We supply facade-cleaning machines to a large building-services company, which reopens our prices every year. We need a battery quadcopter that carries a cleaning kit along tall buildings, for their crews to fly from pavements and roofs.

1. We will take 8,000 a year. This is an upper-middle product: reliability sells it, but every cost is questioned at the yearly talks and must fall with repeat orders.
2. Payload is 6 kg. The existing kit bolts on from below with four M4 screws on a 28 mm square, a central 12 mm spigot, and a 4 mm dowel 24 mm to its right. It needs 48 V, 3 A and a CAN bus through an M12 A-coded four-pole connector.
3. Ready to fly without the kit it weighs 9.74 kg and hovers for 53 minutes on about 1,100 W. Our chargers suit 48 V nominal packs.
4. With the kit on, total thrust is at least 1.5 times the weight, for gusts at building corners.
5. Over turning propellers it measures at most 1.7 m in length and in width.
6. One person stows it without tools inside 800 x 800 x 600 mm, for a van shelf.
7. A gloved hand changes the battery without tools. The grip takes a 160 N pull. The machine must refuse to start unless the battery is held.
8. It works in rain, spray and detergent: IP55.
9. It survives a 3 g landing with the kit on, shared evenly by its feet on level ground.
10. It senses obstacles on all sides and below, and holds position close to glass, where satellite reception is poor.
11. Crews replace propeller blades and landing gear on site with hand tools at most.

---

**Four large rotors for 6 kg and 53 minutes**

At the brief's mass the loaded aircraft weighs (9.74 + 6) × 9.81 = 154 N. A factor of 1.5 asks 58 N of each rotor. I size for 70 N, because the mass may grow.

Ideal hovering power falls as propeller diameter rises. With 500 mm propellers, 1,100 W would become 1,100 × 635/500 = 1,400 W, and the flight would last about 42 minutes. I take 635 mm. Eight rotors in stacked pairs would put four in the wake of the others and double the motors and drives. Four win. They cannot hold the machine steady if one stops, though: a parachute, which the model lacks, or a cordon below must be settled before release.

Thirteen cells of 3.71 V and 20.25 Ah give 48.2 V and 977 Wh, which is 0.89 h at 1,100 W.

Each motor is a direct-drive outrunner of 120 rpm/V. I estimate 1.2 N m in loaded hover and 2.1 N m at 70 N and 4,600 rpm, against ratings of 1.5 and 2.4 N m. Top speed needs 4,600/120 = 38 V before losses and about 43 V with them. The aircraft lands at 43 V, so the pack's sag at full thrust, and the thrust it leaves, have to be worked out. At 0.080 N m/A, 2.1 N m draws 26 A, inside the 30 A fuse and the 35 A root contacts.

**Kit below, battery above**

The kit needs the belly, so a battery slung there would be in its way and out of reach on the ground. The pack drops into a well from above, behind the sensor tower. Two smaller packs would double the cases, latches and connectors.

The payload face lies under the tower, 113 mm ahead of the rotors' centre. If the bare aircraft balances at that centre, 6 kg hung there moves the balance point 6 × 113/16.8 = 40 mm forward at my estimated mass.

**Arms that fold past each other**

The hinges on one side are about 370 mm apart, and the arms reach 382 and 311 mm beyond them. On upright hinges the folded arms would collide. Plug-off arms would expose power contacts to rain at every job. I cant each hinge 13.5 degrees, so the front arms swing back and down and the rear arms forward and up. The rear pair folds first, which keeps the weight over the skids.

At 70 N the front hinge sees 70 × 0.382 = 27 N m. The cant turns part of the lift into a folding moment. At the front it presses the arm against its open stop. At the rear, where the rotor leans 5 degrees the same way as the hinge, 70 × 0.311 × sin 8.5° = 3.2 N m tries to fold the arm. A threaded sleeve on a 10 degree cone resists this and takes out the play. It frees in 7.5 turns by hand.

The arm tube is carbon, 24 x 21 mm. Where it leaves the knuckle it sees 70 × 0.334 = 23 N m over 562 mm³, or 42 MPa.

**Motors under the arms**

Hung below, the propellers throw their wake clear of the tubes, and the top of each tip is free for an antenna. The drive board sits above the motor and sheds heat through a silicone pad into the cast motor base. Front and rear propeller discs clear each other by about 40 mm.

The blades fold on 7 mm stainless bushes held between a 4.76 mm plate and a 1.9 mm strap. At 4,600 rpm a blade pulls about 0.040 kg × 0.145 m × (482 rad/s)² = 1.35 kN. Held at one end only, the bush would carry this as a cantilever; the strap gives it a second support.

**Three beams inside a plastic hull**

Arm and leg loads must not hang on a moulded skin. Three die-cast beams cross the fuselage, and brackets clamp the 2.5 mm shell against them. Hollow 7 mm dowels round the screws reach through the shell into both metal parts. Two of the four at each seat fit closely and carry the shear past the nylon.

The legs splay 34 degrees. Straight legs from the same seats would stand 124 mm apart under a machine 453 mm tall; these stand 423 mm apart. At 3 g each foot takes 16.8 × 9.81 × 3/2 = 247 N. At the top of the 22 x 20 mm leg tube that makes 247 × 0.131 = 32 N m over 331 mm³, or 98 MPa, and the push along the leg adds 3 MPa. That suits carbon tube, which bears about 300 MPa even with its fibres laid evenly all ways. A hand-turned collar holds each leg, and an off-centre key lets it in one way only.

**A battery that cannot be left loose**

Two pins in the well locate the pack before its contacts meet, and the pack's socket floats 0.8 mm. A sprung bolt snaps over a ledge on the lid. A magnet in the bolt tells the flight controller that it is shut, and the motors arm only then.

**A wet side and a dry side**

Sealing the whole hull would trap heat and make the battery opening a critical seal. Instead tower, deck and keel are dry, behind foam seals and a splash wall. The battery well and tail are wet, drained, and hold only sealed units. Computer and radio sit in a box under the well. Its lid is a finned heat sink, cooled by a fan in the tail pan.

**Making 8,000 a year**

This volume pays for moulds and dies, and their cost spreads over repeat orders.
- Shells, chassis, blades, sleeves and collars are moulded in PA6-GF30, and tower, tail pan, antenna pods and fairings in PC-ABS. They need draft, even walls and rounded inner corners. The shells' slanted holes are drilled in a jig.
- Beams, brackets, mounts, motor bases and bells are die cast in A380. Only seats, holes and threads are machined.
- The payload plate and heat sink are sawn from extrusions, since their sections are constant.
- Knuckles, leg plugs and shafts are turned. Hub plates and straps are stamped.

One root bracket serves all four arms, and both legs are alike.

**Bought units and leads**

I buy cells, battery protection, stators, magnet rings, bearings, carbon tubes, connectors and all sensors. Eleven cameras, four radars, a rotating laser scanner and a downward ranger watch the surroundings. A two-antenna satellite receiver and inertial sensors help to hold position.

Each arm carries two power leads, a CAN pair and a coaxial lead through its hollow knuckle, with slack in the bend, to a sealed plug at the root. Coils of slack let the tower be lifted while plugged in.

**Order of assembly and service**

Boards, computer and harness go on the chassis first. The beams are dowelled to the left shell, which slides on, and the right shell closes the hull. Legs, arms, tower, tail pan, belly hatch and payload plate follow, then propellers, battery and latch. On site a leg comes off by its collar, and a blade after two strap bolts.

**Check against the brief**

1. Volume: the processes suit 8,000. Price, and its fall with repeat orders: not costed, and due before the first yearly talks.
2. Kit interface: bolts (M4 on a 28 mm square), spigot (12 mm), dowel (4 mm, 24 mm to the right) and connector (M12 A-coded, four poles) met, with two power leads and a CAN pair from the power board. The outlet has a 4 A fuse, since one should carry only about 75% of its rating for long: 3/0.75 = 4 A. A 3 A fuse would run at its full rating. A steady 3 A is to be tested. Carrying 6 kg: about 41 N per rotor on average, to be flown.
3. Mass: missed. I estimate 10.8 kg, 11% over. Endurance: missed. Power grows as mass to the 1.5, so 1,100 W becomes about 1,280 W and 977 Wh lasts 46 minutes. 10.8 − 9.74 = 1.06 kg must come out of everything but the cells; where has to be worked out part by part, and what can't go is a question to the buyer. That restores the 53 minutes only if the whole charge can be used, so what is left on landing at 43 V is to be measured. Nominal 48 V: met.
4. Thrust: 280/165 = 1.7 in total, from estimated rotor figures, to be tested with a full pack and with one near 43 V. With the forward balance above, each front rotor carries 46 N and has only 1.5 in hand. If the bare aircraft proves to balance further forward, the pack must move aft.
5. Span: met, about 1.54 m wide and 1.31 m long against 1.7 m.
6. Stowing: all by hand, about 0.7 x 0.45 m in plan with blades tucked and 0.46 m high, to be measured.
7. Battery: no tools needed, but one hand must draw the latch back while the other lifts. The change in gloves, the 160 N pull and the start lock are to be tested. With thick gloves the change is missed: the 20 mm under the grip is tight for them. A taller fixed grip could block the laser scanner's view to the rear, so it must become a hinged one that lies flat in flight. Its pivots, its resting place between vent and power button, and the room that such gloves need have to be worked out, and it must still take the pull. Whether both hands may be used is a question to the buyer.
8. IP55: to be tested. Two open tail windows lead into the wet bay, so the splash wall must prove itself. Detergent: not shown. PC-ABS and the PC lenses can crack in it under stress, so the buyer must name the detergents, and parts that fail a soak in them under load must change material.
9. 3 g landing: the tube passes as above, and so does the leg beam: 247 × 0.212 = 52 N m over about 1,300 mm³ is 40 MPa, where A380 yields at 160 MPa. The whole leg is to be drop tested.
10. Sensing and position hold: to be tested at glass.
11. Site repair: met for legs, and for blades, which I supply as spares only in pairs matched by moment; a single odd blade would upset the balance, so crews change both.

The weak spot I watch most is the blade root. It is a solid 6 mm of nylon and may hide voids, so first mouldings are cut open and spun to overspeed. A thrown blade could hurt someone, so samples of every later batch are treated likewise, and no blade of it is fitted or sold as a spare until they pass.

The model below has neither the lower weight nor the hinged grip. The grip and the choice of parachute or cordon hold up its release, and so does the weight unless the buyer accepts it.

design.py (build123d, millimetres) builds the pieces and their assembly, and ends with product, the parts list, where each made piece names the folder of its shop programs. Its other words: bodies: what moves as one, the first standing still; joins: how the copies of a body hold; joints: a tree, each at 0 in the pose drawn; stops: copies that meet at the end of a range; springs: their two ends; cables: drawn only; order: each copy with the way it comes from, and how far; show: about six seconds of the product at work; carries: the load of its use; yearly: how many are made in a year; spec: the ratings, loads, sizes and flows of such a product; drives: what moves each axis; tools: tool points with their payload; balances: it walks, flies, swims or balances. Part 1 of 4:

FILE: design.py
"""Folding quadcopter of the 6 kg payload class, for facade cleaning. Nose toward -x, skids on z = 0."""
import functools
import math

from build123d import *


# ---- Fuselage. Its pieces are drawn in the sloping body frame: u to the tail, y across, w up from the belly.
SLOPE, BELLY_Z = 15, 222
HULL_HALF, HULL_WALL, HULL_EDGE, HULL_CORNER, DRAFT = 68, 2.5, 7, 12, 1
BLEND, SHUT_OFF = 1, 3  # radius of the mouldings' inside corners, and the lean of edges where the mould's halves shut on each other
RIM = [(26, 146), (-34, 114), (-208, 52)]
HULL_OUTLINE = [(-198, 0), (143, 0), (151, RIM[0][1]), *RIM]
KEEL_U, KEEL_W, KEEL_HALF, KEEL_BEVEL = (-172, -40), -10, 42, 32
HIP_HALF, HIP_HEIGHT, HIP_OUT, HIP_CORNER = 28, (-13, 27), 79, 5
WINDOW = [(42, 14), (125, 14), (125, 79), (92, 79), (42, 54)]
RAMP_U, RAMP_W, RAMP_DEPTH = (13, 46), (17, 50), 5
BEZEL = [(7, 10), (131, 9.5), (131, 85), (90, 85), (36, 58), (7, 56)]
SLAT_W = 41
HOOD_SCREWS, SIDE_SCREWS = [(-141, 53), (-111, 68)], [(44, 113), (32, 69), (73, 89)]
SIDE_BOSS = 63
SHELL_SCREWS = [(*p, 64.7) for p in HOOD_SCREWS] + [(*p, 66) for p in SIDE_SCREWS]  # u, w, and y of the head's seat
BAY_U, BAY_HALF, BAY_FLOOR, BAY_TOP, BAY_DRAFT = (-78, 118), 56, 42, 152, 0.5
BAY_PLAY, CHASSIS_WALL, DECK_U, BULKHEAD_TOP = 0.4, 2, -162, 157.5
SEAM_LAP, LAP_PLAY = (1.2, 2), 0.1  # the left shell's tongue lies in the right one's rebate, in a bead of silicone
GASKET, BEAD, GASKET_GAP = 2, 1.9, 1.4  # cut and dispensed foam when free, and both as fitted
SEAM_GATE, GATE_ROOM = (13, 16), 0.8  # place and width of the shells' gates, and the room left for a gate's stub
DAM_U, DAM_W = (-166, -156), (60, 81)  # under the tower's nose, it turns spray back from the deck
UNDER_DECK = BAY_FLOOR - CHASSIS_WALL
PAN_U, PAN_HALF, PAN_W, COVER_WALL = (24, 141), 60, -10, 2
PAN_POSTS = [(u, y) for u in (54, 104) for y in (-44, 44)]
PAN_CAMERAS = [(u, y) for u in (37, 128) for y in (-47, 47)]
RANGER_U, SINK_U, FAN_PITCH, FAN_SEAT = 119, 76, 32, -1.5
HATCH_U, HATCH_HALF, HATCH_LIP, HATCH_LEDGE, HATCH_RIM, PORT_U, PORT_D = (-161.5, -57.5), 29, 2, -8.2, 3.5, -146, 15
SPLASH_U, SPLASH_WAYS, WAY_Y, WAY_HEIGHT, DRAIN_D, TAIL_DRAIN = 5, (33, 93), 62.1, 16, 4, 134.5
PILOT, BIG_PILOT = 2.3, 2.8  # for 2.9 and 3.5 thread-forming screws
PAYLOAD_U, PAYLOAD_SIZE, PAYLOAD_W = -112, (43, 84), -15
PAYLOAD_POSTS = [(PAYLOAD_U + u, y) for u in (-12, 12) for y in (-35.5, 35.5)]
PAYLOAD_HOLES = [(PAYLOAD_U + u, y) for u in (-14, 14) for y in (-14, 14)]  # four M4 for the cleaning kit
PAYLOAD_PILOTS, INSERT = [((PAYLOAD_U, 0), 12), ((PAYLOAD_U, 24), 4)], (5, 8)  # reamed for the kit's spigot and dowel; the plate's screws go into inserts
SINK_SIZE, SINK_W, SINK_BASE, FIN, FIN_PITCH, FIN_HEIGHT, FINS = (86, 78), 25, 3, 1.4, 5.4, 10, 13
BOX_SIZE, BOX_WALL, BOX_NOTCH, BOX_LEADS = (80, 77), 1.6, (36, 13), 35
BOX_BEAD, BOX_EYE = 2.6, (8, 5.8)  # width of the box's seal, and its eyes round the bosses
RADIO_U, RADIO, COMPUTER_U, COMPUTER = 53, (20, 70, 8), 88.5, (45, 70, 8)  # side by side on the heat sink
SINK_SCREWS = [(SINK_U + u, y) for u in (-39, 39) for y in (-28, 28)]
PCB = 1.6
POWER_U, POWER_SIZE, POWER_W = -94, (128, 56), 33
POWER_SCREWS = [(POWER_U + u, y) for u in (-59, 41) for y in (-23, 23)]
FLIGHT_U, FLIGHT_SIZE, FLIGHT_W = -121, (68, 84), 49
FLIGHT_SCREWS = [(FLIGHT_U + u, y) for u in (-29, 29) for y in (-22, 22)]
PLUG_U, PLUG_SIZE, KERB, DECK_HOLE = -66, (11, 44), (15.4, 48.4, 5), (-128, 48.5)  # the kerb keeps the well's water from the plug
PLUG_FACE = BAY_FLOOR + KERB[2] + GASKET_GAP
GUIDES, GUIDE_D, GUIDE_HEIGHT, GUIDE_PLAY = [(PLUG_U, y) for y in (-42, 42)], 8, 18, 0.15  # two pins in the well locate the pack before its contacts meet
DATA_PINS, DATA_HOLE = ((-2, 2), (16.5, -16.5)), 1
PLUG_PINS, PLUG_HOLE = ((-4.2, 0, 4.2), (12.5, 7.8, 3, -3, -7.8, -12.5)), 1.8
# Sockets, from each board's middle, for the left side
ARM_PLUGS, ARM_SIGNALS, LINK_SOCKET, PAYLOAD_SOCKET, FLIGHT_LINK = [(-43, -13.5), (12, -13.5)], [(-59, -9), (-8, -23.5)], (-30, -23.5), (8, -23.5), (-10, -36)
XT60_PITCH = 7.2
FLIGHT_SOCKETS = {"Scanner": (-28, -9), "Face radar": (-28, 9), "Left radar": (8, -36), "Right radar": (8, 36), "Radio": (14, -24), "Satellite receiver": (14, 24), "Inertial module": (12, 0),
                  "Latch sensor": (-10, 36)}
DRIVE_SUPPLY, DRIVE_SIGNAL, DRIVE_LAMP, LAMP_LEADS = (14, -6), (-19, 14.5), (-11.7, 14.5), (1.8, -8)
LID_TOP, CASE_WALL, LEDGE = 174, 2, (7, 36, 3)
SPRUE_DIMPLE = 12  # in the well's floor, clear of the stub of the case's sprue
TONGUE, LEAD_IN, PARTITION_U, VENT_U, VENT_D = 2, (4, 8), -57, -60, 10
OUTLET_FLANGE, OUTLET_HEIGHT, OUTLET_FLOAT, OUTLET_SCREWS, FLOAT_D = (15.4, 68, 2), 16, 0.8, [(PLUG_U, y) for y in (-29.5, 29.5)], 6.4
OUTLET_SEAT = PLUG_FACE + OUTLET_FLANGE[2] + GASKET_GAP - BAY_FLOOR
CELLS, CELL, CELL_U = 13, (162, 7.4, 112), 29.5
FACE_PAD, END_PAD, TOP_PAD = (156, 102, 7), (92, 102, 6), (18, 30, 8)  # foam presses the stack all round and lets it swell by 8%
MANAGER_SIZE, MANAGER_W = (76, 100, 2), 162.5
BUTTON_U, HANDLE_U, HANDLE_SPAN, HANDLE_HEIGHT = 100, 20, 96, 29
MANAGER_SCREWS = [(HANDLE_U + u, y) for u in (-33, 33) for y in (-45, 45)]
# The latch has its x from the end of the lid's ledge toward the tail, its z up from the rear beam
BOLT_X, BOLT_HALF, BOLT_HEIGHT, BOLT_WALL, BOLT_CATCH, BOLT_TRAVEL, LATCH_PLAY = (1, 21), 10, 17, 2, 4.5, 5.5, 0.3
THUMB_X, THUMB_HALF, THUMB_HEIGHT = (10, 13), 7, 10
KEEPER_X, KEEPER_WALL, LATCH_SCREWS, MAGNET, MAGNET_AT = (1.5, 31), 2.5, [(9, y) for y in (-17.5, 17.5)], (4, 3), (11, 6.7)
SPRING_X, SPRING_D, SPRING_WIRE, SPRING_COILS, SPRING_FREE, SPRING_ROOM = (3, 29), 6.6, 0.7, 13, 33, 7.2

# ---- Sensor tower, drawn upright in the aircraft's frame (x, z).
HOOD_HALF, HOOD_BEVEL, HOOD_EDGE = 63, 15, 5
HOOD_OUTLINE = [(-197, 280), (35, 280), (-43, 414), (-87, 423), (-177, 433)]
EYE, SIDE_EYE = (-68, 418), (-147, 412)
SCANNER_X, SCANNER_Z, SCANNER_CIRCLE, SCANNER_WAY = -120, 433, 36, 16
FACE_CAMERAS, FACE_RADAR = [(46, -32), (46, 32), (24, 0)], -14  # up and across the front face
# Each of the tower's leads has a coil of slack, and is plugged in with the tower lifted: u and w of its middle, y and angle at its two ends
COIL_R, COILS = 15, {"Scanner": (-150, 125, (-4, -9), (0, 360)), "Face radar": (-135, 99, (0, 9), (90, 360)), "Left radar": (-128, 130, (-44, -36), (90, 360)),
                     "Right radar": (-128, 130, (44, 36), (90, 360)), "Sensor hub": (-147, 88, (48, 42), (180, 630))}

# ---- Arms. Root pieces have their z along the arm from its seat; tip pieces have x outward and z along the rotor.
DROOP, CANT, ROTOR_TILT, TUBE_CROSS = 5.5, 13.5, 5, -12  # the rotors lean about their arms to help the yaw
FRONT_SEAT, FRONT_HEADING, FRONT_LENGTH, FRONT_FOLD = (-175.5, 78, 287), 114, 408, 102
REAR_SEAT, REAR_HEADING, REAR_LENGTH, REAR_FOLD = (171, 80, 307), 59.4, 337, 102
FLANGE, FLANGE_THICK, CABLE_BORE = (36, 44), 4, 16
DOWEL_D, DOWEL_SEAT = 7, 1.5  # hollow dowels round the flange screws locate beam, shell and flange, and carry the screws' load past the nylon
DOWEL_SLIP, DOWEL_FREE, DOWEL_DRILLED, DOWEL_LENGTH = DOWEL_D + 0.1, DOWEL_D + 0.7, DOWEL_SEAT - 0.1, HULL_WALL + 2 * DOWEL_SEAT
FLANGE_SCREWS = [(x, y) for x in (-13, 13) for y in (-17, 17)]
BEAM_HALF, BEAM_WALL, LEG_BEAM_WALL, LEG_BEAM_DROP, BEAM_PAD, BEAM_DRAFT = 18.5, 1.8, 3, 8.5, 8, 1.5
BEAM_EARS = {"front": 2.2, "rear": 1.8, "leg": 3.2}
ARM_D, ARM_BORE, GLUE = 24, 21, 0.1
PIN_AT, PIN_D, PIN_SEAT, BUSH_D, BUSH_AT = 26, 6, 16.4, 8, 12.3
PIN_FLAT, FLAT_CUTTER, DISCS, END_WASHER, END_WASHER_D = 12.4, 11.113, 1.9, 2.28, 12
PIN_SQUARE, WASHER_SQUARE = (4.1, 1.7), (4.2, 0.3)  # the pin's square turns the end washer, so nothing slides under the nut
ROOT_D, ROOT_BODY, ROOT_END, ROOT_PILOT, LOCK_CONE = 35, 42, 52, 28.6, 10
LOCK_THREAD, LOCK_PITCH, LOCK_FROM, LOCK_TO, LOCK_TURNS, OFF_TURNS = 28, 1.5, 60, 74, 7.5, 11
SLEEVE_D, SLEEVE_FROM, SLEEVE_END = 38, ROOT_BODY + 1, 70  # the sleeve seats on the nose's cone, short of the shoulder
TUBE_FROM, SPIGOT, FORK_GAP, FORK_END = LOCK_TO, 38, 10, 44
DRAG_RING, DRAG_COLLAR, DRAG_GROOVE = (25, 2), 53, (25.2, 54.2, 56.85)  # an O-ring in a groove drags in the sleeve's skirt
CLOCK_D, CLOCK_AT, RIVET_D, RIVET_HOLE, RIVETS = 3, TUBE_FROM + 14, 3.2, 3.3, (-16, -5)  # a pin and two rivets set each rotor's lean
SEAL_D, SEAL_LENGTH, SEAL_AT = 17.4, 8, 56  # over the free ribs, in the knuckle
ARM_SOCKET_Z, ARM_PLUG_Z, COUPLING = (-16, -2.7), (-10.7, 10), 13  # each arm plugs in at its root
SEAL_HOLES = [(-4, 0, 3), (0.2, 0, 3), (3.6, -2, 2), (4.2, 2, 1.1)]  # x, y and diameter of plus, minus, CAN pair and coaxial lead

# ---- Arm tips and motors.
TUBE_STOP, NECK_X, NECK_HALF, DISH_R, MOUNT_DRAFT = 4, (-28, 33), 21, 35.5, 3
POD_SCREWS = [(x, y) for x in (-22, -12) for y in (-17, 17)]
MOTOR_SCREWS = [(x, y) for x in (-15, 15) for y in (-26.5, 26.5)]
POD_X, POD_D, POD_TOP, POD_WALL, SHOE = 12, 41, 73, 1.8, 3
FIN_X = 21
FIN_ROWS = [(1, -13, 32.5, 18), (12, -9, 32.3, 14.5), (22, -1.5, 32.1, 12.5), (32, 5, 31.9, 11.5), (44, 8.6, 31.7, 11), (58, 9.9, 31.4, 10.7), (76, 11, 31.1, 10.3)]  # z, inner x, outer x, half width
LENS_X, LENS_OUTLINE = (28.5, 35), [(6.7, 0), (5.8, 17), (-5.8, 17), (-6.7, 0), (-6, -9), (6, -9)]  # its sides lean for the pod's mould
FAIRING_X, FAIRING_LENGTH, FAIRING_D, BLISTER = -80, 72, 28, (64, 19, 18.5)
MOTOR_D, BASE_TOP, BASE_UNDER, MOUNT_BOSS = 78, -22, -26.5, -14
STATOR_D, STATOR_SEAT, STATOR_Z, SLOTS, POLES = 69, 30, (-42, -30), 24, 28
SHAFT_D, BEARING_D, BEARING_W, BEARING_Z = 10, 22, 6, (-43, -31.5)  # 6900 bearings
BELL_UNDER, BELL_FLOOR, BELL_TOP, BELL_LIP, BELL_VENTS, BELL_RING, BELL_STEP = -49.5, -47, -45.5, 74.4, (25, 9, 6), 38, 0.4
PHASE_HOLES = [(14, -14.5), (22, 0), (14, 14.5)]
BASE_DRAINS, BASE_DRAIN_D = [(0, y) for y in (-30.5, 30.5)], 5  # they vent the drive's room and drain it on the low side of either lean
DRIVE_D, PAD_D, PAD, PAD_HOLE = 61, 51, 2, 12
HUB_THICK, STRAP_THICK, PIVOT_R, PIVOT_D, BLADE_ROOT, WASHER = 4.76, 1.9, 26, 7, (25, 6), 0.5
HUB_SCREWS = [(x, y) for x in (-7, 7) for y in (-7, 7)]
SHIM = 0.25
HUB_UNDER = BELL_UNDER - HUB_THICK
BLADE_Z = HUB_UNDER - SHIM - BLADE_ROOT[1] / 2
STRAP_TOP = HUB_UNDER - 2 * SHIM - BLADE_ROOT[1] - WASHER
# Blade stations from its pivot: distance, leading edge, trailing edge, pitch angle, thickness, rise.
BLADE_ROWS = [(5, 10.5, -10.5, 0, 5.2, -2), (16, 11, -10, 4, 5.2, -1.9), (32, 17, -12, 17, 4.6, -2.4), (54, 22.5, -18.5, 23, 4.7, -3.8), (82, 23, -20, 21, 4.7, -3.8), (120, 22.5, -19, 15.5, 4.5, -2.6),
              (165, 21.5, -17, 12, 4, -1), (210, 20, -14, 10, 3.4, 0.8), (250, 17, -11, 8.5, 2.7, 2.4), (275, 13, -8.5, 7.5, 2, 3.4), (291.5, 6, -7, 7, 1.4, 4)]
BLADE_EDGE, BLADE_NOSE, BLADE_FOLD, BLADE_RANGE = 0.9, 0.02, 85, (-137, 114)
ROTOR_ANGLES, BLADE_LAGS = [-51, 10, 71, 50], [-5, 5, 0, 0, -6, 6, 0, 0]

# ---- Landing gear. Leg pieces have their z down the leg from its seat.
LEG_SEAT, LEG_SPLAY, LEG_D, LEG_BORE = (-26, 62, 234), 34, 22, 20
SOCKET_END, SOCKET_THREAD, SOCKET_PITCH, KEY_AT, KEY_D, PLUG_FLANGE = 30, 28, 1.5, 12, 4, 3  # inside
KEY_OFFSET, PLUG_PIN, TEE_PIN = 3, 48, 22  # the key lies off the middle, so a leg goes in one way only; two cross pins clock its skid
COLLAR_FROM, COLLAR_END, COLLAR_D = 21, 36, 33
SKID_D, SKID_BORE, SKID_ENDS, TOE_IN = 18, 16, (-164.5, 156.5), 4
CAP_D, CAP_BORE, CAP_LENGTH, CAP_END = 24, 17.6, 17, 2.5
TEE_D, TEE_LENGTH, TEE_HEIGHT, TEE_FLOOR = 23, 42, 34, 11
LEG_LENGTH = (LEG_SEAT[2] - CAP_D / 2) / math.cos(math.radians(LEG_SPLAY))
TEE_RAKE = math.degrees(math.asin(math.sin(math.radians(TOE_IN)) * math.sin(math.radians(LEG_SPLAY))))

# ---- Frames. Arms count front left, front right, rear left, rear right; legs left, right.
BODY = Pos(0, 0, BELLY_Z) * Rot(0, SLOPE, 0)
SIDES, FOLD_WAYS, SPINS = [-1, 1, -1, 1], [1, -1, -1, 1], [1, -1, -1, 1]
ARM_DATA = [(FRONT_SEAT, FRONT_HEADING, FRONT_LENGTH, FRONT_FOLD)] * 2 + [(REAR_SEAT, REAR_HEADING, REAR_LENGTH, REAR_FOLD)] * 2
ARMS = [Pos(x, side * y, z) * Rot(0, 0, side * heading) * Rot(0, DROOP, 0) for side, ((x, y, z), heading, _, _) in zip(SIDES, ARM_DATA)]
HINGES = [arm * Pos(PIN_AT, 0, 0) * Rot(side * CANT, 0, 0) for arm, side in zip(ARMS, SIDES)]
ROOTS = [arm * Rot(side * CANT + 90 * (1 - way), 0, 0) * Rot(0, 90, 0) for arm, side, way in zip(ARMS, SIDES, FOLD_WAYS)]
TUBES = [arm * Rot(spin * ROTOR_TILT, 0, 0) * Rot(0, 90, 0) for arm, spin in zip(ARMS, SPINS)]
SADDLES = [arm * Pos(data[2], 0, 0) * Rot(spin * ROTOR_TILT, 0, 0) for arm, data, spin in zip(ARMS, ARM_DATA, SPINS)]
TUBE_LIE = Pos(TUBE_CROSS, 0, 0) * Rot(0, DROOP, 0) * Pos(-TUBE_CROSS, 0, 0)
TIPS = [saddle * TUBE_LIE.inverse() for saddle in SADDLES]
ROTOR_TURNS = [angle - side * data[1] for angle, side, data in zip(ROTOR_ANGLES, SIDES, ARM_DATA)]
ROTORS = [tip * Rot(0, 0, turn) for tip, turn in zip(TIPS, ROTOR_TURNS)]
PIVOTS = [rotor * Rot(0, 0, turn) * Pos(PIVOT_R, 0, 0) for rotor in ROTORS for turn in (0, 180)]
SKID_WAYS = [Vector(1, 0, 0).rotate(Axis.Z, -side * TOE_IN) for side in (-1, 1)]
LEG_WAYS = [Vector(0, 0, -1).rotate(Axis.X, side * LEG_SPLAY) for side in (-1, 1)]
LEGS = [Plane((LEG_SEAT[0], side * LEG_SEAT[1], LEG_SEAT[2]), down.cross(skid), down).location for side, down, skid in zip((-1, 1), LEG_WAYS, SKID_WAYS)]  # the sockets set the toe-in, so both legs are alike
TEES = [Plane((leg * Pos(0, 0, LEG_LENGTH)).position, way, way.cross(Plane(leg).z_dir).cross(-way)).location for leg, way in zip(LEGS, SKID_WAYS)]
FRONT_PLANE, REAR_PLANE, LEG_PLANE = (Plane(BODY.inverse() * place) for place in (ROOTS[0], ROOTS[2], LEGS[0]))
LEVEL = Plane(BODY.inverse() * Pos(LEG_SEAT[0], 0, LEG_SEAT[2]))
UP, DOWN, LEFT = (0, 0, 1), (0, 0, -1), (0, -1, 0)


def face_between(a, b):
    """The plane across the aircraft through two points of a side outline; x runs from a to b, z points to its left."""
    a, b = Vector(a[0], 0, a[1]), Vector(b[0], 0, b[1])
    return Plane((a + b) / 2, b - a, (b - a).cross(Vector(0, 1, 0)))


HOOD_FACE = face_between(HOOD_OUTLINE[0], HOOD_OUTLINE[-1]).shift_origin(((HOOD_OUTLINE[0][0] * 2 + HOOD_OUTLINE[-1][0] * 3) / 5, 0, (HOOD_OUTLINE[0][1] * 2 + HOOD_OUTLINE[-1][1] * 3) / 5))
TAIL_FACE = face_between(HULL_OUTLINE[2], HULL_OUTLINE[1])
RIM_FACE = face_between(RIM[2], RIM[1])


# ---- Features that many pieces use.
def lean(length, angle):
    return length * math.tan(math.radians(angle))


def peg(foot, way, d, length, draft=0.0):
    """A boss or core pin, d across at its foot, which narrows by the draft."""
    plane = Plane(foot, z_dir=way)
    return Solid.make_cone(d / 2, d / 2 - lean(length, draft), length, plane) if draft else Solid.make_cylinder(d / 2, length, plane)


def dowel_seat(mouth, way):
    """A dowel is pressed home on the drill's point."""
    return Plane(mouth, z_dir=way) * turned((0, -1), (DOWEL_D, -1), (DOWEL_D, DOWEL_DRILLED), (0, DOWEL_DRILLED + lean(DOWEL_D / 2, 31)))


def dowel_slot(plane, depth, angle):
    """A second dowel's seat; the plane's x points at the first one."""
    with BuildSketch() as slot:
        SlotOverall(DOWEL_FREE, DOWEL_SLIP)
    return pad(plane, slot.sketch, depth, angle)


def corners(xs, ys):
    return [(xs[0], ys[0]), (xs[1], ys[0]), (xs[1], ys[1]), (xs[0], ys[1])]


def outline(points, radius=0, inset=0.0):
    """A polygon, set in by inset, with one radius for all corners or one for each."""
    radii = radius if isinstance(radius, (list, tuple)) else [radius] * len(points)
    with BuildSketch() as sketch:
        Polygon(*points[::1 if sum(a[0] * b[1] - a[1] * b[0] for a, b in zip(points, [*points[1:], points[0]])) > 0 else -1], align=None)
        if inset:
            offset(amount=-inset, kind=Kind.INTERSECTION)
        for point, r in zip(points, radii):
            if r and r > inset:
                fillet(sketch.vertices().sort_by_distance((*point, 0))[0], r - inset)
    return sketch.sketch


def pad(plane, sketch, height, angle=0.0):
    """A sketch raised from a plane; it narrows by the draft angle."""
    with BuildPart() as part:
        extrude(plane * sketch, height, dir=plane.z_dir)
        if angle:
            draft(part.faces().filter_by(lambda f: abs(f.normal_at().dot(plane.z_dir)) < 0.5), plane, angle)
    return part.part


def turned(*profile):
    """A solid of revolution about z from (diameter, z) points."""
    with BuildPart() as part:
        with BuildSketch(Plane.XZ):
            Polygon(*[(d / 2, z) for d, z in profile], align=None)
        revolve(axis=Axis.Z)
    return part.part


def ring(outside, bore, start, end):
    return turned((bore, start), (outside, start), (outside, end), (bore, end))


def inside_corners(part):
    """The edges where two faces meet in a sharp hollow."""
    def hollow(edge, a, b):
        point = edge.position_at(0.5)
        turn = a.normal_at(point) - b.normal_at(point)
        return turn.length > 0.3 and part.is_inside(point + turn.normalized() * 0.05)

    sides = {}
    for face in part.faces():
        for edge in face.edges():
            sides.setdefault(edge, []).append(face)
    return ShapeList(edge for edge, faces in sides.items() if len(faces) == 2 and hollow(edge, *faces))


def mirrored(plane):
    flip = lambda v: Vector(v.X, -v.Y, v.Z)
    return Plane(flip(plane.origin), z_dir=flip(plane.z_dir))


# ---- Fuselage shells.
def arm_stub(seat, way, outer, lift, inset):
    """The hull's corner that flares out to an arm's seat; way points along u to the middle of the aircraft."""
    u, w = seat.origin.X, seat.origin.Z + lift  # runs straight to the seam, without a waist, so the shell leaves its core
    with BuildPart() as stub:
        add(pad(Plane.XZ, outline(corners(sorted((u - way * outer, u + way * 46)), (w - 24.5, w + 24.5)), 8, inset), 105, DRAFT))
        split(bisect_by=seat.offset(-inset), keep=Keep.BOTTOM)
        split(bisect_by=Plane((u + way * 43, -HULL_HALF, w), z_dir=(way * 1.4, -1, 0)).offset(-inset), keep=Keep.BOTTOM)
        fillet([e for e in stub.edges() if e.bounding_box().max.Y < -50], max(2.8 - inset, BLEND))
    return stub.part


def ramp(inset):
    """The air scoop that runs in to the front of the tail window."""
    slope = Plane((RAMP_U[0], -HULL_HALF, 0), z_dir=(RAMP_DEPTH, RAMP_U[0] - RAMP_U[1], 0))
    with BuildPart() as scoop:
        add(pad(Plane.XZ.offset(HULL_HALF - 10), outline(corners((RAMP_U[0] - 1, RAMP_U[1]), RAMP_W), 0, 0.3 - inset), 14, -2))
        split(bisect_by=slope.offset(-inset), keep=Keep.TOP)
    return scoop.part


@functools.cache
def hull_body(inset=0.0):
    """The left half of the fuselage as a solid, or the room inside it."""
    with BuildPart() as keel:
        add(pad(Plane.XZ, outline(corners(KEEL_U, (KEEL_W, 25)), 9, inset), HULL_HALF - 5 - inset, DRAFT))
        split(bisect_by=Plane((0, -KEEL_HALF, KEEL_W), z_dir=Vector(DOWN).rotate(Axis.X, -KEEL_BEVEL)).offset(-inset), keep=Keep.BOTTOM)
    across = Plane(LEVEL.origin, LEVEL.x_dir, LEFT)
    with BuildPart() as hip:
        add(pad(across, outline(corners((-HIP_HALF, HIP_HALF), HIP_HEIGHT), (HIP_CORNER, HIP_CORNER, 12, 12), inset), HIP_OUT - inset, DRAFT))
        fillet(hip.faces().sort_by(Axis.Y)[0].edges(), 3.2 - inset)
        split(bisect_by=LEG_PLANE.offset(-inset), keep=Keep.BOTTOM)
        if inset:
            fillet(hip.faces().filter_by(LEG_PLANE)[0].edges(), BLEND)
    with BuildPart() as hull:
        add(pad(Plane.XZ, outline(HULL_OUTLINE, HULL_CORNER, inset), HULL_HALF - inset, DRAFT))
        fillet(hull.faces().sort_by(Axis.Y)[0].edges(), HULL_EDGE - inset)
        add(ramp(inset), mode=Mode.SUBTRACT)
        add(arm_stub(FRONT_PLANE, 1, 24.7, 1.2, inset))
        add(arm_stub(REAR_PLANE, -1, 22.2, 0, inset))
        add(keel.part)
        add(pad(across, outline(corners((-23.2, 23.2), (-40, 20)), 0, -inset), 90, -DRAFT).split(LEG_PLANE.offset(-inset), Keep.TOP), mode=Mode.SUBTRACT)
        add(hip.part)
        if not inset:  # shoulders and hip blend into the flank, then into keel and belly
            fillet([e for e in inside_corners(hull.part) if e.center().Y < 0.1 - HULL_HALF and e.length > 25], BLEND)
            creases = inside_corners(hull.part).filter_by(lambda e: e.center().Z < HULL_WALL).sort_by(Axis.X)
            fillet([creases.first, creases.last], BLEND)
    return hull.part


def hatch_plan(u0, u1, half):
    bow = lean(half, SHUT_OFF)
    return outline([(u0, -half), (u1, -half), (u1 + bow, 0), (u1, half), (u0, half), (u0 - bow, 0)], (3, 3, 0, 3, 3, 0))


def hatch_lips(inset=0.0):
    return outline(corners((HATCH_U[0] + 6, HATCH_U[1] - 6), (-HATCH_HALF - HATCH_LIP, HATCH_HALF + HATCH_LIP)), 1, inset)


def hull_openings():
    """The hatches round the latch, under the tower, round the battery, over the tail pan and under the power board."""
    hatch = lambda u0, u1, half, w0, w1: pad(Plane.XY.offset(w0), hatch_plan(u0, u1, half), w1 - w0) & pad(Plane.XZ, outline(corners((u0 - 10, u1 + 10), (w0, w1))), half + 1, SHUT_OFF)
    lips = hatch_lips() + outline([(PAYLOAD_U + u, -HATCH_HALF - y) for u, y in ((-8, 0), (8, 0), (5, HATCH_LIP + GATE_ROOM), (-5, HATCH_LIP + GATE_ROOM))])  # notched for the hatch's gate
    return [hatch(BAY_U[1] - 4, 142.5, 24.2, 140, 160), hatch(BAY_U[1] - 4, 157, 13.6, 140, 160), hatch(DECK_U + 2, RIM[1][0] + 3, HOOD_HALF + 0.2, 58, 130), hatch(-60, BAY_U[1] + 1, BAY_HALF + 1, 100, 160), hatch(PAN_U[0] + 7.5, PAN_U[1] - 13.5, PAN_HALF - 8, -5, 7),
            hatch(*HATCH_U, HATCH_HALF, KEEL_W - 3, KEEL_W + 5), pad(Plane.XY.offset(KEEL_W - 1), lips, HATCH_LEDGE - KEEL_W + 1)]


def seam_openings():
    """The rear radar's window and the drains at the two low places."""
    outer = Plane(TAIL_FACE.offset(2).origin, z_dir=TAIL_FACE.z_dir + Vector(LEFT) * lean(1, SHUT_OFF))  # the window's core shuts on this face
    return [pad(TAIL_FACE.offset(-6), radar_window(), 10).split(outer, Keep.BOTTOM), peg(LEVEL.origin, -LEVEL.z_dir, DRAIN_D, 16), peg((TAIL_DRAIN, 0, -2), UP, DRAIN_D, 8)]


def head_recesses():
    return [peg((u, -seat, w), LEFT, 6.1, 4, -3) for u, w, seat in SHELL_SCREWS]


def on_seat(seat):
    """Where the four flange screws meet a seat."""
    return [seat.from_local_coords(p) for p in FLANGE_SCREWS]


def hull_drillings():
    """Mouth, direction, diameter and depth of each hole that lies askew to the mould's pull."""
    holes = [(p, -seat.z_dir, DOWEL_D + 0.2, 4) for seat in (FRONT_PLANE, REAR_PLANE, LEG_PLANE) for p in on_seat(seat)]
    holes += [(seat.origin, -seat.z_dir, CABLE_BORE, 4) for seat in (FRONT_PLANE, REAR_PLANE)]
    return holes + [(Vector(u, y, KEEL_W), Vector(UP), 4.5, 5) for u, y in PAYLOAD_POSTS if y < 0]


@functools.cache
def shell_skin():
    """The left half of the fuselage, up to the seam."""
    with BuildPart() as shell:
        add(hull_body())
        add(hull_body(HULL_WALL), mode=Mode.SUBTRACT)
        add(pad(Plane.XZ, outline(corners(DAM_U, DAM_W)), HOOD_HALF - COVER_WALL - 0.5, SHUT_OFF) - hull_body(HULL_WALL / 2))
        for opening in hull_openings():
            add(opening, mode=Mode.SUBTRACT)
        with BuildSketch(Plane.XZ.offset(HULL_HALF - 1)):  # raised frame of the tail window
            add(outline(BEZEL, 9))
            add(outline(BEZEL, 9, 2.5), mode=Mode.SUBTRACT)
        extrude(amount=2.8)
        fillet(shell.edges(Select.LAST).filter_by(lambda e: abs(e.center().Y + HULL_HALF) < 0.01 and e.length > 100), BLEND)
        with BuildSketch(Plane.XZ.offset(HULL_HALF - 10)):  # the window, with its slat
            add(outline(WINDOW, (1, 7, 7, 7, 1)))
            with Locations((85, SLAT_W)):
                Rectangle(100, 5, mode=Mode.SUBTRACT)
        extrude(amount=12, taper=-DRAFT, mode=Mode.SUBTRACT)
        for u, w, _ in SHELL_SCREWS:
            add(peg((u, 1 - HULL_HALF, w), (0, 1, 0), 9, HULL_HALF - 1 - SIDE_BOSS, 2))
            add(peg((u, 1 - SIDE_BOSS, w), LEFT, 3.3, 5), mode=Mode.SUBTRACT)
        add(head_recesses() + seam_openings(), mode=Mode.SUBTRACT)
    return shell.part


def seam_step(play):
    """The room inside the seam, out to the middle of the wall and to the lap's depth on both sides."""
    with BuildPart() as step:
        with BuildSketch(Plane.XZ):
            add(Plane.XZ.to_local_coords(hull_body(HULL_WALL).faces().sort_by(Axis.Y)[-1]))
            offset(amount=SEAM_LAP[0] + play)
        extrude(amount=SEAM_LAP[1] + play, both=True)
    return step.part


def gate_pocket(side):
    """Room for the other shell's gate, in the shoulder beside the tongue or in the rebate's floor."""
    (u, wide), lap = SEAM_GATE, HULL_WALL - SEAM_LAP[0]
    across, depth = ((-1, lap), GATE_ROOM) if side < 0 else ((lap - LAP_PLAY, 2 * HULL_WALL), SEAM_LAP[1] + GATE_ROOM)
    return pad(Plane.XZ, outline(corners((u - wide / 2 - 2, u + wide / 2 + 2), across)), depth, SHUT_OFF)


def shell_moulding(side):
    """A shell as it leaves the mould, drawn on the left: the left one has the tongue, the right one the rebate."""
    with BuildPart() as tongue:
        extrude(shell_skin().faces().filter_by(Plane.XZ).group_by(Axis.Y)[-1], SEAM_LAP[1], dir=(0, 1, 0))
        add(seam_step(0), mode=Mode.INTERSECT)
    with BuildPart() as shell:
        add(shell_skin())
        if side < 0:
            add(tongue.part)
        else:
            add(seam_step(LAP_PLAY), mode=Mode.SUBTRACT)
        add(gate_pocket(side), mode=Mode.SUBTRACT)
    return shell.part


def drilled_shell(side):
    with BuildPart() as shell:
        add(shell_moulding(side))
        add([peg(mouth - way, way, d, depth + 1) for mouth, way, d, depth in hull_drillings()], mode=Mode.SUBTRACT)
        if side > 0:
            mirror(about=Plane.XZ, mode=Mode.REPLACE)
    return shell.part


def make_left_shell():
    return drilled_shell(-1)


def make_right_shell():
    return drilled_shell(1)


def radar_window(inset=0.0):
    return outline([(-14, -19), (14, -19), (15, 0), (14, 19), (-14, 19), (-15, 0)], (7, 7, 0, 7, 7, 0), inset)


# ---- Inner frame: three die-cast cross beams
BEAMS = {  # floor, half width, depth, half length, the left seat
    "front": (Plane((FRONT_PLANE.origin.X - 20.7, 0, FRONT_PLANE.origin.Z + 1.2), DOWN, (1, 0, 0)), BEAM_HALF, 43.5, 100, FRONT_PLANE),
    "rear": (Plane((REAR_PLANE.origin.X + 18.2, 0, REAR_PLANE.origin.Z), UP, (-1, 0, 0)), BEAM_HALF, 40.7, 100, REAR_PLANE),
    "leg": (LEVEL.offset(-LEG_BEAM_DROP), 22.5, 26, 75.5, LEG_PLANE)}


def beam_body(which, share=0.0):
    """A beam's outside, or with share = 1 the room in it."""
    floor, half, depth, length, seat = BEAMS[which]
    wall = share * (LEG_BEAM_WALL if which == "leg" else BEAM_WALL)
    with BuildPart() as beam:
        add(pad(floor.offset(wall), outline(corners((-half, half), (-length, length)), 0, wall), depth - wall + share, -BEAM_DRAFT))
        fillet(beam.faces().sort_by(Axis(floor.origin, floor.z_dir))[0].edges().filter_by(lambda e: e.length > 100), 5 - wall)
        for end in (seat, mirrored(seat)):
            split(bisect_by=end.offset(-HULL_WALL - share * BEAM_PAD), keep=Keep.BOTTOM)
            if share == 1:
                fillet(beam.faces().filter_by(end)[0].edges().sort_by(Axis(floor.origin, floor.z_dir))[:-1], 1)
    return beam.part


def beam_drillings(which):
    """Mouth, direction and diameter of the tapped holes and cable ways in both end pads."""
    seat = BEAMS[which][4].offset(-HULL_WALL)
    holes = [(p, 4) for p in on_seat(seat)] + [(seat.origin, CABLE_BORE)] * (which != "leg")
    way = -seat.z_dir
    return [(Vector(p.X, side * p.Y, p.Z), Vector(way.X, side * way.Y, way.Z), d) for side in (1, -1) for p, d in holes]


def beam_ear(which):
    """An end pad runs on past the rim, so that the slanting threads keep their wall."""
    floor, _, depth, _, seat = BEAMS[which]
    rim = floor.offset(depth)
    plan = [rim.to_local_coords(edge.position_at(0)) for edge in beam_body(which).faces().sort_by(Axis(floor.origin, floor.z_dir))[-1].outer_wire().order_edges()]
    return pad(rim, outline([(p.X, p.Y) for p in plan], 0, 1.6), BEAM_EARS[which], 5).split(seat.offset(-HULL_WALL - BEAM_PAD), Keep.TOP)


def cross_beam(which, drilled):
    with BuildPart() as beam:
        add(beam_body(which))
        add(beam_body(which, 1), mode=Mode.SUBTRACT)
        add([beam_ear(which), beam_ear(which).mirror(Plane.XZ)])
        for mouth, way, d in beam_drillings(which) * drilled:
            add(peg(mouth - way, way, d, BEAM_PAD + 3), mode=Mode.SUBTRACT)
            if d < DOWEL_D:
                add(dowel_seat(mouth, way), mode=Mode.SUBTRACT)
    return beam.part


def make_front_beam(drilled=True):
    return cross_beam("front", drilled)


LEDGE_END = BAY_U[1] + LEDGE[0]
LATCH = Pos(LEDGE_END, 0, REAR_PLANE.origin.Z + BEAM_HALF + lean(BEAMS["rear"][0].origin.X - LEDGE_END, BEAM_DRAFT)) * Rot(0, BEAM_DRAFT, 0)  # on the beam's drafted top


def make_rear_beam(drilled=True):
    floor = BEAMS["rear"][0]
    with BuildPart() as beam:
        add(cross_beam("rear", drilled))
        for x, y in LATCH_SCREWS:  # ribs for the latch's threads
            add(pad(floor.offset(1), outline(corners((BEAM_HALF - 8, BEAM_HALF + 4), (y - 5.5, y + 5.5)), 1.5), 32, BEAM_DRAFT) & beam_body("rear", 0.5))
            if drilled:
                add([LATCH * peg((x, y, 0), DOWN, 4, 11), LATCH * dowel_seat((x, y, 0), DOWN)], mode=Mode.SUBTRACT)
    return beam.part


BEAM_DRAINS = [LEVEL.from_local_coords((x, 0)) for x in (-9, 9)]


def make_leg_beam(drilled=True):
    floor, _, depth, length, _ = BEAMS["leg"]
    with BuildPart() as beam:
        add(cross_beam("leg", drilled))
        add(pad(floor.offset(1), outline(corners((-2, 2), (-length, length))), depth - 1.5, BEAM_DRAFT) & beam_body("leg", 0.5))  # a middle rib for hard landings
        for p in BEAM_DRAINS * drilled:
            add(peg(p, -LEVEL.z_dir, DRAIN_D, 10), mode=Mode.SUBTRACT)
    return beam.part


# ---- Chassis: battery well and avionics deck in one moulding
def well(u0, u1, grow, bottom, top, radius=7):
    """A body with the battery's drafted walls, grown all round."""
    plan = outline(corners((u0, u1), (-BAY_HALF, BAY_HALF)), radius, lean(BAY_TOP - top, BAY_DRAFT) - grow)
    return pad(Plane((0, 0, top), (1, 0, 0), DOWN), plan, top - bottom, BAY_DRAFT)


def tub(body, radius):
    """Rounds the edges of its floor."""
    return body.fillet(radius, body.faces().sort_by(Axis.Z)[0].edges())


PAYLOAD_POST_END = KEEL_W + HULL_WALL + lean(PAYLOAD_POSTS[-1][1], DRAFT) + 0.05
POSTS = [(p, PAN_W + COVER_WALL + 3, 7.4, PILOT) for p in PAN_POSTS] + [(p, PAYLOAD_POST_END, 10, INSERT[0] + 0.04) for p in PAYLOAD_POSTS]  # place, end, diameter and hole
POST_THREAD = 13


def post_cores():
    return [peg((*p, end + POST_THREAD), UP, d - 3.6, BAY_FLOOR + 1 - end - POST_THREAD, -1) for p, end, d, _ in POSTS]


def guide_cores(grow=0.0):
    return [peg((*p, UNDER_DECK), UP, GUIDE_D - 4.6 + 2 * grow, GUIDE_HEIGHT - 2 + grow, 0.5) for p in GUIDES]


def side_cores():
    """Pilot holes for the shell screws."""
    return [peg((u, side * 64, w), (0, -side, 0), PILOT + 0.05, 9.4, 0.5) for u, w in HOOD_SCREWS + SIDE_SCREWS for side in (-1, 1)]


def well_top(gap):
    """The side line that runs so far under the tower's rear slope and the hull's rim."""
    def under(a, b, depth):
        slope = (b[1] - a[1]) / (b[0] - a[0])
        return slope, a[1] - slope * a[0] - depth * math.hypot(1, slope)

    ends = [(BODY.inverse() * Pos(x, 0, z)).position for x, z in HOOD_OUTLINE[1:3]]
    roof, rim = under(*[(p.X, p.Z) for p in ends], COVER_WALL + gap), under(*RIM[:2], HULL_WALL + lean(BAY_HALF + 1.4, DRAFT) + gap)
    return [(u, slope * u + height) for u, (slope, height) in ((BAY_U[0] - 6, roof), ((rim[1] - roof[1]) / (roof[0] - rim[0]), roof), (RIM[0][0], rim))]


def chassis_notches():
    """The deck's walls end under the hull's rim; the well's rise to their seal."""
    top = well_top(GASKET_GAP)
    with BuildPart() as notches:
        with BuildSketch(Plane.XZ):
            Polygon((-170, 59), (-92, 87), (-88, 170), (-170, 170), align=None)
            Polygon(*top, (130, top[-1][1]), (130, 170), (top[0][0], 170), align=None)
        extrude(amount=HULL_HALF, both=True)
    return notches.part


def make_well_seal():
    """A foam bead on the well's front and side walls, back to the splash wall: it shuts the dry side off under tower and rim."""
    with BuildPart() as bead:
        extrude(Plane.XZ * outline([*well_top(GASKET_GAP - BEAD), *well_top(GASKET_GAP)[::-1]]), HULL_HALF, both=True)
        extrude(Plane.XZ * outline(corners((BAY_U[0] - 3, BAY_U[0]), (BULKHEAD_TOP, BULKHEAD_TOP + 1.6))), HULL_HALF, both=True)
        add(well(*BAY_U, BAY_PLAY + CHASSIS_WALL, BAY_FLOOR, LID_TOP), mode=Mode.INTERSECT)
        add(well(*BAY_U, BAY_PLAY, BAY_FLOOR, LID_TOP), mode=Mode.SUBTRACT)
        split(bisect_by=Plane.YZ.offset(SPLASH_U + 8), keep=Keep.BOTTOM)
    return bead.part


def make_box_seal():
    """A foam bead on the heat sink, from one side of the grommet round to the other; the box's wall squeezes it until the bosses seat."""
    wall, beside = corners(*[(-v / 2, v / 2) for v in BOX_SIZE]), (BOX_BEAD - BOX_WALL) / 2
    with BuildPart() as bead:
        with BuildSketch():
            add(outline(wall, 4, -beside))
            add(outline(wall, 4, BOX_WALL + beside), mode=Mode.SUBTRACT)
            with Locations(*[(u - SINK_U, y) for u, y in SINK_SCREWS]):
                Circle(BOX_EYE[0] / 2)
                Circle(BOX_EYE[1] / 2, mode=Mode.SUBTRACT)
            with Locations((-BOX_SIZE[0] / 2, 0)):
                Rectangle(2 * BOX_BEAD, BOX_NOTCH[0], mode=Mode.SUBTRACT)
        extrude(amount=BEAD)
    return bead.part


def plug_plan(size, grow=0.0):
    return outline(corners(*[(-v / 2 - grow, v / 2 + grow) for v in size[:2]]), 1 + grow)


def make_chassis():
    with BuildPart() as chassis:
        add(tub(well(DECK_U + 2, BAY_U[1], BAY_PLAY + CHASSIS_WALL, UNDER_DECK, BULKHEAD_TOP), CHASSIS_WALL + BLEND))
        add(pad(Plane((SPLASH_U, 0, BAY_FLOOR + BLEND), (1, 0, 0), DOWN), outline(corners((-1, 1), (-BAY_HALF - 1.4, BAY_HALF + 1.4))), BAY_FLOOR + BLEND - 4.2, 0.5))  # keeps the vents' spray off the boards
        box = corners((SINK_U - BOX_SIZE[0] / 2, SINK_U + BOX_SIZE[0] / 2), (-BOX_SIZE[1] / 2, BOX_SIZE[1] / 2))  # for computer and radio; the heat sink is its lid
        add(pad(Plane((0, 0, UNDER_DECK), (1, 0, 0), DOWN), outline(box, 4), UNDER_DECK - SINK_W - GASKET_GAP, 1))
        add(pad(Plane.XY.offset(SINK_W), outline(box, 4, BOX_WALL), UNDER_DECK - SINK_W, 1), mode=Mode.SUBTRACT)
        fillet(inside_corners(chassis.part).filter_by(lambda e: abs(e.center().Z - UNDER_DECK) < 0.01), BOX_WALL / 2)
        add(tub(well(*BAY_U, BAY_PLAY, BAY_FLOOR, 160), BLEND), mode=Mode.SUBTRACT)
        add(tub(well(DECK_U + 2, BAY_U[0] - 2.4, BAY_PLAY, BAY_FLOOR, 160, (7, 2, 2, 7)), BLEND), mode=Mode.SUBTRACT)
        add(pad(Plane((PLUG_U, 0, BAY_FLOOR)), plug_plan(KERB), KERB[2], DRAFT))
        fillet(inside_corners(chassis.part).filter_by(lambda e: abs(e.center().Z - BAY_FLOOR) < 0.01), BLEND / 2)
        add(chassis_notches(), mode=Mode.SUBTRACT)
        for side in (-1, 1):
            for u, w in HOOD_SCREWS + SIDE_SCREWS:
                end = SIDE_BOSS - COVER_WALL * ((u, w) in HOOD_SCREWS)
                add(peg((u, side * (BAY_HALF + 1.2), w), (0, side, 0), 7, end - BAY_HALF - 1.2, 1))
            with Locations(*[(88, side * (BAY_HALF + 2.2), w) for w in (50, 57, 64, 71)]):  # ribs behind the window
                Box(48, 2, 1.5)
            for u, w in HOOD_SCREWS:  # the wall is thickened where the hood's screws end
                add(pad(Plane((u, side * (BAY_HALF - 1), BAY_FLOOR)), outline(corners((-3.5, 3.5), (-1.7, 1.7)), 1), w + 3.5 - BAY_FLOOR, DRAFT))
            for low, high in zip([8, *(w + WAY_HEIGHT / 2 for w in SPLASH_WAYS)], [*(w - WAY_HEIGHT / 2 for w in SPLASH_WAYS), 127.5]):  # the splash wall's flanks, with ways for the leads
                add(pad(Plane((SPLASH_U, side * (BAY_HALF + 1), 0), UP, (0, side, 0)), outline(corners((low, high), (-0.9, 0.9))), 7.9, DRAFT))
            for w in SPLASH_WAYS:  # sills, 6.8 from the shell, bite into the foam grommets
                add(pad(Plane((SPLASH_U, side * (BAY_HALF + 1), w), UP, (0, side, 0)), outline(corners((-WAY_HEIGHT / 2 - 1, WAY_HEIGHT / 2 + 1), (-0.8, 0.8))), 1.7, DRAFT))
        for p, end, d, hole in POSTS:
            add(peg((*p, end), UP, d, UNDER_DECK + 1 - end, -1))
            add(peg((*p, end), UP, hole, POST_THREAD + 1, 0.5), mode=Mode.SUBTRACT)
        add(post_cores(), mode=Mode.SUBTRACT)
        add(pad(Plane((box[0][0], 0, SINK_W)), outline(corners((-4, 4), (-BOX_NOTCH[0] / 2, BOX_NOTCH[0] / 2))), BOX_NOTCH[1], 3), mode=Mode.SUBTRACT)
        add(pad(Plane((PLUG_U, 0, UNDER_DECK)), plug_plan(PLUG_SIZE, 0.3), CHASSIS_WALL + KERB[2], -0.5), mode=Mode.SUBTRACT)
        for p in GUIDES:
            add(Pos(*p, BAY_FLOOR) * turned((0, 0), (GUIDE_D, 0), (GUIDE_D - 2 * lean(GUIDE_HEIGHT - 3, 0.5), GUIDE_HEIGHT - 3), (GUIDE_D - 3.5, GUIDE_HEIGHT), (0, GUIDE_HEIGHT)))
        add(guide_cores(), mode=Mode.SUBTRACT)
        add(peg((HANDLE_U, 0, BAY_FLOOR), DOWN, SPRUE_DIMPLE, GATE_ROOM, 60), mode=Mode.SUBTRACT)
        for points, end in ((SINK_SCREWS, SINK_W), (POWER_SCREWS, POWER_W)):
            for p in points:
                add(peg((*p, BAY_FLOOR - BLEND), DOWN, 6.4, BAY_FLOOR - BLEND - end, 1))
                add(peg((*p, end), UP, PILOT, UNDER_DECK + 0.6 - end, 0.5), mode=Mode.SUBTRACT)
        for p in FLIGHT_SCREWS:
            add(peg((*p, BAY_FLOOR), UP, 6.4, FLIGHT_W - BAY_FLOOR, 1))
            add(peg((*p, FLIGHT_W), DOWN, PILOT, FLIGHT_W - BAY_FLOOR, 0.5), mode=Mode.SUBTRACT)
        with BuildSketch(Plane.XY.offset(UNDER_DECK)):  # ways for the harness
            with Locations(DECK_HOLE, (DECK_HOLE[0], -DECK_HOLE[1])):
                SlotOverall(30, 9)
            with Locations((BAY_U[1] - 4, -45), (BAY_U[1] - 4, 45)):  # the well drains at its low end
                Circle(DRAIN_D / 2)
        extrude(amount=CHASSIS_WALL, mode=Mode.SUBTRACT)
        add(side_cores(), mode=Mode.SUBTRACT)
        upright = inside_corners(chassis.part).filter_by(lambda e: e.bounding_box().size.Z > 12)  # roots of the splash wall's flanks, and the box's bosses
        fillet(upright.filter_by(lambda e: e.length > 20 or e.center().X > box[0][0] - 1), BOX_WALL / 2)
    return chassis.part


# ---- Covers.
@functools.cache
def hull_prism():
    """The fuselage's drafted top and belly without their rounds: covers end on it."""
    with BuildPart() as prism:
        add(pad(Plane.XZ, outline(HULL_OUTLINE), HULL_HALF, DRAFT))
        mirror(about=Plane.XZ)
    return prism.part

@functools.cache
def hood_body(inset=0.0):
    flank = Plane((0, -HOOD_HALF, 315), z_dir=Vector(LEFT).rotate(Axis.X, -0.25 * inset))
    bevel = Plane(HOOD_FACE.origin + Vector(0, HOOD_BEVEL - HOOD_HALF, 0), z_dir=HOOD_FACE.z_dir + Vector(LEFT))
    with BuildPart() as hood:
        extrude(Plane.XZ * outline(HOOD_OUTLINE, 0, inset), HOOD_HALF + 5, both=True)
        for plane in (flank, mirrored(flank), bevel, mirrored(bevel)):
            split(bisect_by=plane.offset(-inset), keep=Keep.BOTTOM)
        fillet(hood.edges().filter_by(lambda e: e.center().Z > 300), HOOD_EDGE - inset)
        add(peg((SCANNER_X, 0, SCANNER_Z - 15), UP, 58 - 2 * inset, 15 - inset, 5))
        fillet(hood.faces().sort_by(Axis.Z)[-1].edges() if inset else inside_corners(hood.part), BLEND)
    return hood.part


def hood_side_holes(side):
    """Pockets for the two side cameras, the rear one's cable way, and the screw holes in the tab."""
    way = (0, side, 0)
    return [peg((EYE[0], side * (HOOD_HALF - 4), EYE[1]), way, 14.2, 12, -0.5), peg((EYE[0], side * (HOOD_HALF - 8), EYE[1] - 4.8), way, 3, 6),
            peg((SIDE_EYE[0], side * (HOOD_HALF - 4), SIDE_EYE[1]), way, 10.4, 8), *(BODY * peg((u, side * (HOOD_HALF - 4), w), way, 3.4, 8) for u, w in HOOD_SCREWS)]


def hood_face_holes(length=6):
    """Windows for the front cameras and radar, level through the leaning face."""
    level = lambda *p: Plane(HOOD_FACE.offset(-COVER_WALL / 2).from_local_coords(p) + Vector(4, 0, 0), UP, (-1, 0, 0))
    return [peg(level(*p).origin, (-1, 0, 0), 10.6, length + 2) for p in FACE_CAMERAS] + [pad(level(FACE_RADAR, 0), radar_window(), length + 2)]


def hood_mouth():
    """The gap between the tower's wings, which the battery passes."""
    return BODY * pad(Plane.XY, outline(corners((BAY_U[0] - 0.7, 40), (-BAY_HALF - 0.8, BAY_HALF + 0.8)), 7), 200)


def hood_foot():
    """All that lies under the hull's rim, but for the tower's two tabs."""
    with BuildPart() as below:
        add(hull_prism())
        with Locations((-209, 0, 20)):
            Box(30, 2 * HULL_HALF, 46)
        extrude(Plane.XZ * outline([(-150, 46), (-135, 46), (-100, 64), (-33.5, 103), (-33.5, 150), (-180, 150)]), HULL_HALF, both=True, mode=Mode.SUBTRACT)
    return BODY * below.part


def make_hood(drilled=True):
    with BuildPart() as hood:
        add(hood_body())
        add(hood_body(COVER_WALL), mode=Mode.SUBTRACT)
        add(hood_foot(), mode=Mode.SUBTRACT)
        add(hood_mouth(), mode=Mode.SUBTRACT)
        for side in (-1, 1):
            add(peg((EYE[0], side * (HOOD_HALF - 6), EYE[1]), (0, side, 0), 21, 9, 3))
            fillet([e for e in inside_corners(hood.part) if (e.center() - Vector(EYE[0], side * HOOD_HALF, EYE[1])).length < 15], BLEND)
            add(hood_side_holes(side), mode=Mode.SUBTRACT)
        add(hood_face_holes(), mode=Mode.SUBTRACT)
        with BuildSketch(Plane.XY.offset(SCANNER_Z)):
            with Locations((SCANNER_X, 0)):
                if drilled:
                    Circle(SCANNER_WAY / 2)
                with PolarLocations(SCANNER_CIRCLE / 2, 3):
                    Circle(1.7)
        extrude(amount=-4, mode=Mode.SUBTRACT)
    return hood.part


TAPE_U = (DECK_U + 1, RIM[1][0] + 4)
TAPE_SECTION = [(62, -4.2), (63.2, -4.2), (64.8, -5.8), (65.5, -8.1), (65.5, -9.5), (62, -9.5)]  # across, and down from the rim


def make_hood_seal():
    """Foam tape under a shell's rim, which the tower's tab squeezes."""
    with BuildPart() as tape:
        extrude(Plane.YZ * outline(TAPE_SECTION), (TAPE_U[1] - TAPE_U[0]) / RIM_FACE.x_dir.X / 2, both=True)
    return tape.part


def pan_body(inset=0.0):
    with BuildPart() as pan:
        add(pad(Plane((0, 0, 4), (1, 0, 0), DOWN), outline(corners(PAN_U, (-PAN_HALF, PAN_HALF)), 12, inset - 1), 4 - PAN_W - inset, 8))
        fillet(pan.faces().sort_by(Axis.Z)[0].edges(), 4 - inset)
        for p in PAN_POSTS:  # screw wells
            add(peg((*p, PAN_W - 1), UP, 7 + 2 * inset, 4 + inset, 3), mode=Mode.SUBTRACT)
    return pan.part


FAN_SCREWS = [(SINK_U + u * FAN_PITCH / 2, y * FAN_PITCH / 2) for u in (-1, 1) for y in (-1, 1)]


def make_tail_pan():
    with BuildPart() as pan:
        add(pan_body())
        add(pan_body(COVER_WALL), mode=Mode.SUBTRACT)
        add(hull_prism(), mode=Mode.SUBTRACT)
        for p in FAN_SCREWS:
            add(peg((*p, PAN_W + 1), UP, 6.2, FAN_SEAT - PAN_W - 1, 1))
            add(peg((*p, FAN_SEAT), DOWN, PILOT, 7), mode=Mode.SUBTRACT)
        with BuildSketch(Plane.XY.offset(PAN_W)):
            with Locations(*PAN_POSTS):
                Circle(1.65)
            with Locations(*PAN_CAMERAS):
                Circle(5.2)
            with Locations((TAIL_DRAIN, 0)):
                Circle(DRAIN_D / 2)
            with Locations((RANGER_U, 0)):
                SlotOverall(36.4, 12.4, rotation=90)
            with Locations((SINK_U, 0)), GridLocations(5, 0, 5, 1):  # the fan's inlet
                SlotOverall(36, 3, rotation=90)
        extrude(amount=6, mode=Mode.SUBTRACT)
    return pan.part


def hatch_edge(inset):
    return hatch_plan(HATCH_U[0] + inset, HATCH_U[1] - inset, HATCH_HALF - inset)


def make_belly_hatch():
    """Flush in the keel, held by the payload plate. It carries the payload port, and the power board is reached through it."""
    with BuildPart() as hatch:
        with BuildSketch(Plane.XY.offset(KEEL_W)):
            add(hatch_edge(GASKET_GAP))
            add(hatch_lips(0.3))
        extrude(amount=HATCH_LEDGE - KEEL_W)
        add(pad(Plane.XY.offset(HATCH_LEDGE), hatch_edge(GASKET_GAP), HATCH_RIM, DRAFT))
        add(pad(Plane.XY.offset(KEEL_W + HULL_WALL), hatch_edge(GASKET_GAP + 1.8), HATCH_RIM, -DRAFT), mode=Mode.SUBTRACT)
        with Locations((PORT_U, 0)):
            Hole(PORT_D / 2 + GLUE, 20)
        for side in (-1, 1):
            split(bisect_by=Plane((0, 0, KEEL_W), z_dir=Vector(UP).rotate(Axis.X, side * DRAFT)))
    return hatch.part


def make_hatch_seal():
    with BuildPart() as tape:
        with BuildSketch(Plane.XY.offset(HATCH_LEDGE)):
            add(hatch_edge(GASKET_GAP - GASKET))
            add(hatch_edge(GASKET_GAP), mode=Mode.SUBTRACT)
        extrude(amount=3)
    return tape.part


def payload_section():
    half = PAYLOAD_SIZE[1] / 2
    top = KEEL_W + lean(half, DRAFT)
    return [(3 - half, PAYLOAD_W), (half - 3, PAYLOAD_W), (half, PAYLOAD_W + 3), (half, top), (0, KEEL_W), (-half, top), (-half, PAYLOAD_W + 3)]


def make_payload_plate():
    with BuildPart() as plate:
        extrude(Plane.YZ.offset(PAYLOAD_U) * outline(payload_section()), PAYLOAD_SIZE[0] / 2, both=True)
        with Locations(*PAYLOAD_POSTS):
            Hole(2.25, 30)
        for p, d in PAYLOAD_PILOTS:
            with Locations(p):
                Hole(d / 2, 30)
        with Locations(*PAYLOAD_HOLES):
            Hole(2, 30)
    return plate.part


def sink_section():
    root, tip, half = SINK_W - SINK_BASE, SINK_W - SINK_BASE - FIN_HEIGHT, SINK_SIZE[0] / 2
    fins = [(SINK_U + (k - FINS // 2) * FIN_PITCH + side * FIN / 2, w) for k in range(FINS) for side, w in ((-1, root), (-1, tip), (1, tip), (1, root))]
    return [(SINK_U - half, SINK_W), (SINK_U - half, root), *fins, (SINK_U + half, root), (SINK_U + half, SINK_W)]


def make_heat_sink():
    with BuildPart() as sink:
        extrude(Plane.XZ * outline(sink_section()), SINK_SIZE[1] / 2, both=True)
        with Locations(*[(*p, SINK_W) for p in SINK_SCREWS]):
            Hole(1.7, 5)
    return sink.part


# ---- Battery.
def socket_recess():
    """The socket goes in from below and floats on two grommets; the well's guide pins enter beside it."""
    floor = Plane((PLUG_U, 0, BAY_FLOOR))
    return [pad(floor, plug_plan(OUTLET_FLANGE, OUTLET_FLOAT), OUTLET_SEAT, 0.5), pad(floor, plug_plan(PLUG_SIZE, OUTLET_FLOAT), OUTLET_SEAT + CASE_WALL, 0.5),
            *(peg((*p, BAY_FLOOR + OUTLET_SEAT), UP, PILOT, 9, 0.5) for p in OUTLET_SCREWS), *(peg((*p, BAY_FLOOR), UP, GUIDE_D + 2 * GUIDE_PLAY, GUIDE_HEIGHT + 1, 0.5) for p in GUIDES)]


def case_body(inset=0.0):
    """The foot is bevelled at the sides and the rear, and so finds the well's mouth."""
    short, rise = LEAD_IN[0] + lean(BAY_TOP - BAY_FLOOR, BAY_DRAFT), LEAD_IN[0] / LEAD_IN[1]
    with BuildPart() as case:
        add(well(*BAY_U, -inset, BAY_FLOOR + inset, BAY_TOP + inset))
        for u, y in ((1, 0), (0, -1), (0, 1)):
            split(bisect_by=Plane((u * (BAY_U[1] - short), y * (BAY_HALF - short), BAY_FLOOR), z_dir=(u, y, -rise)).offset(-inset), keep=Keep.BOTTOM)
        fillet(case.faces().sort_by(Axis.Z)[0].edges(), CASE_WALL + BLEND - inset)
    return case.part
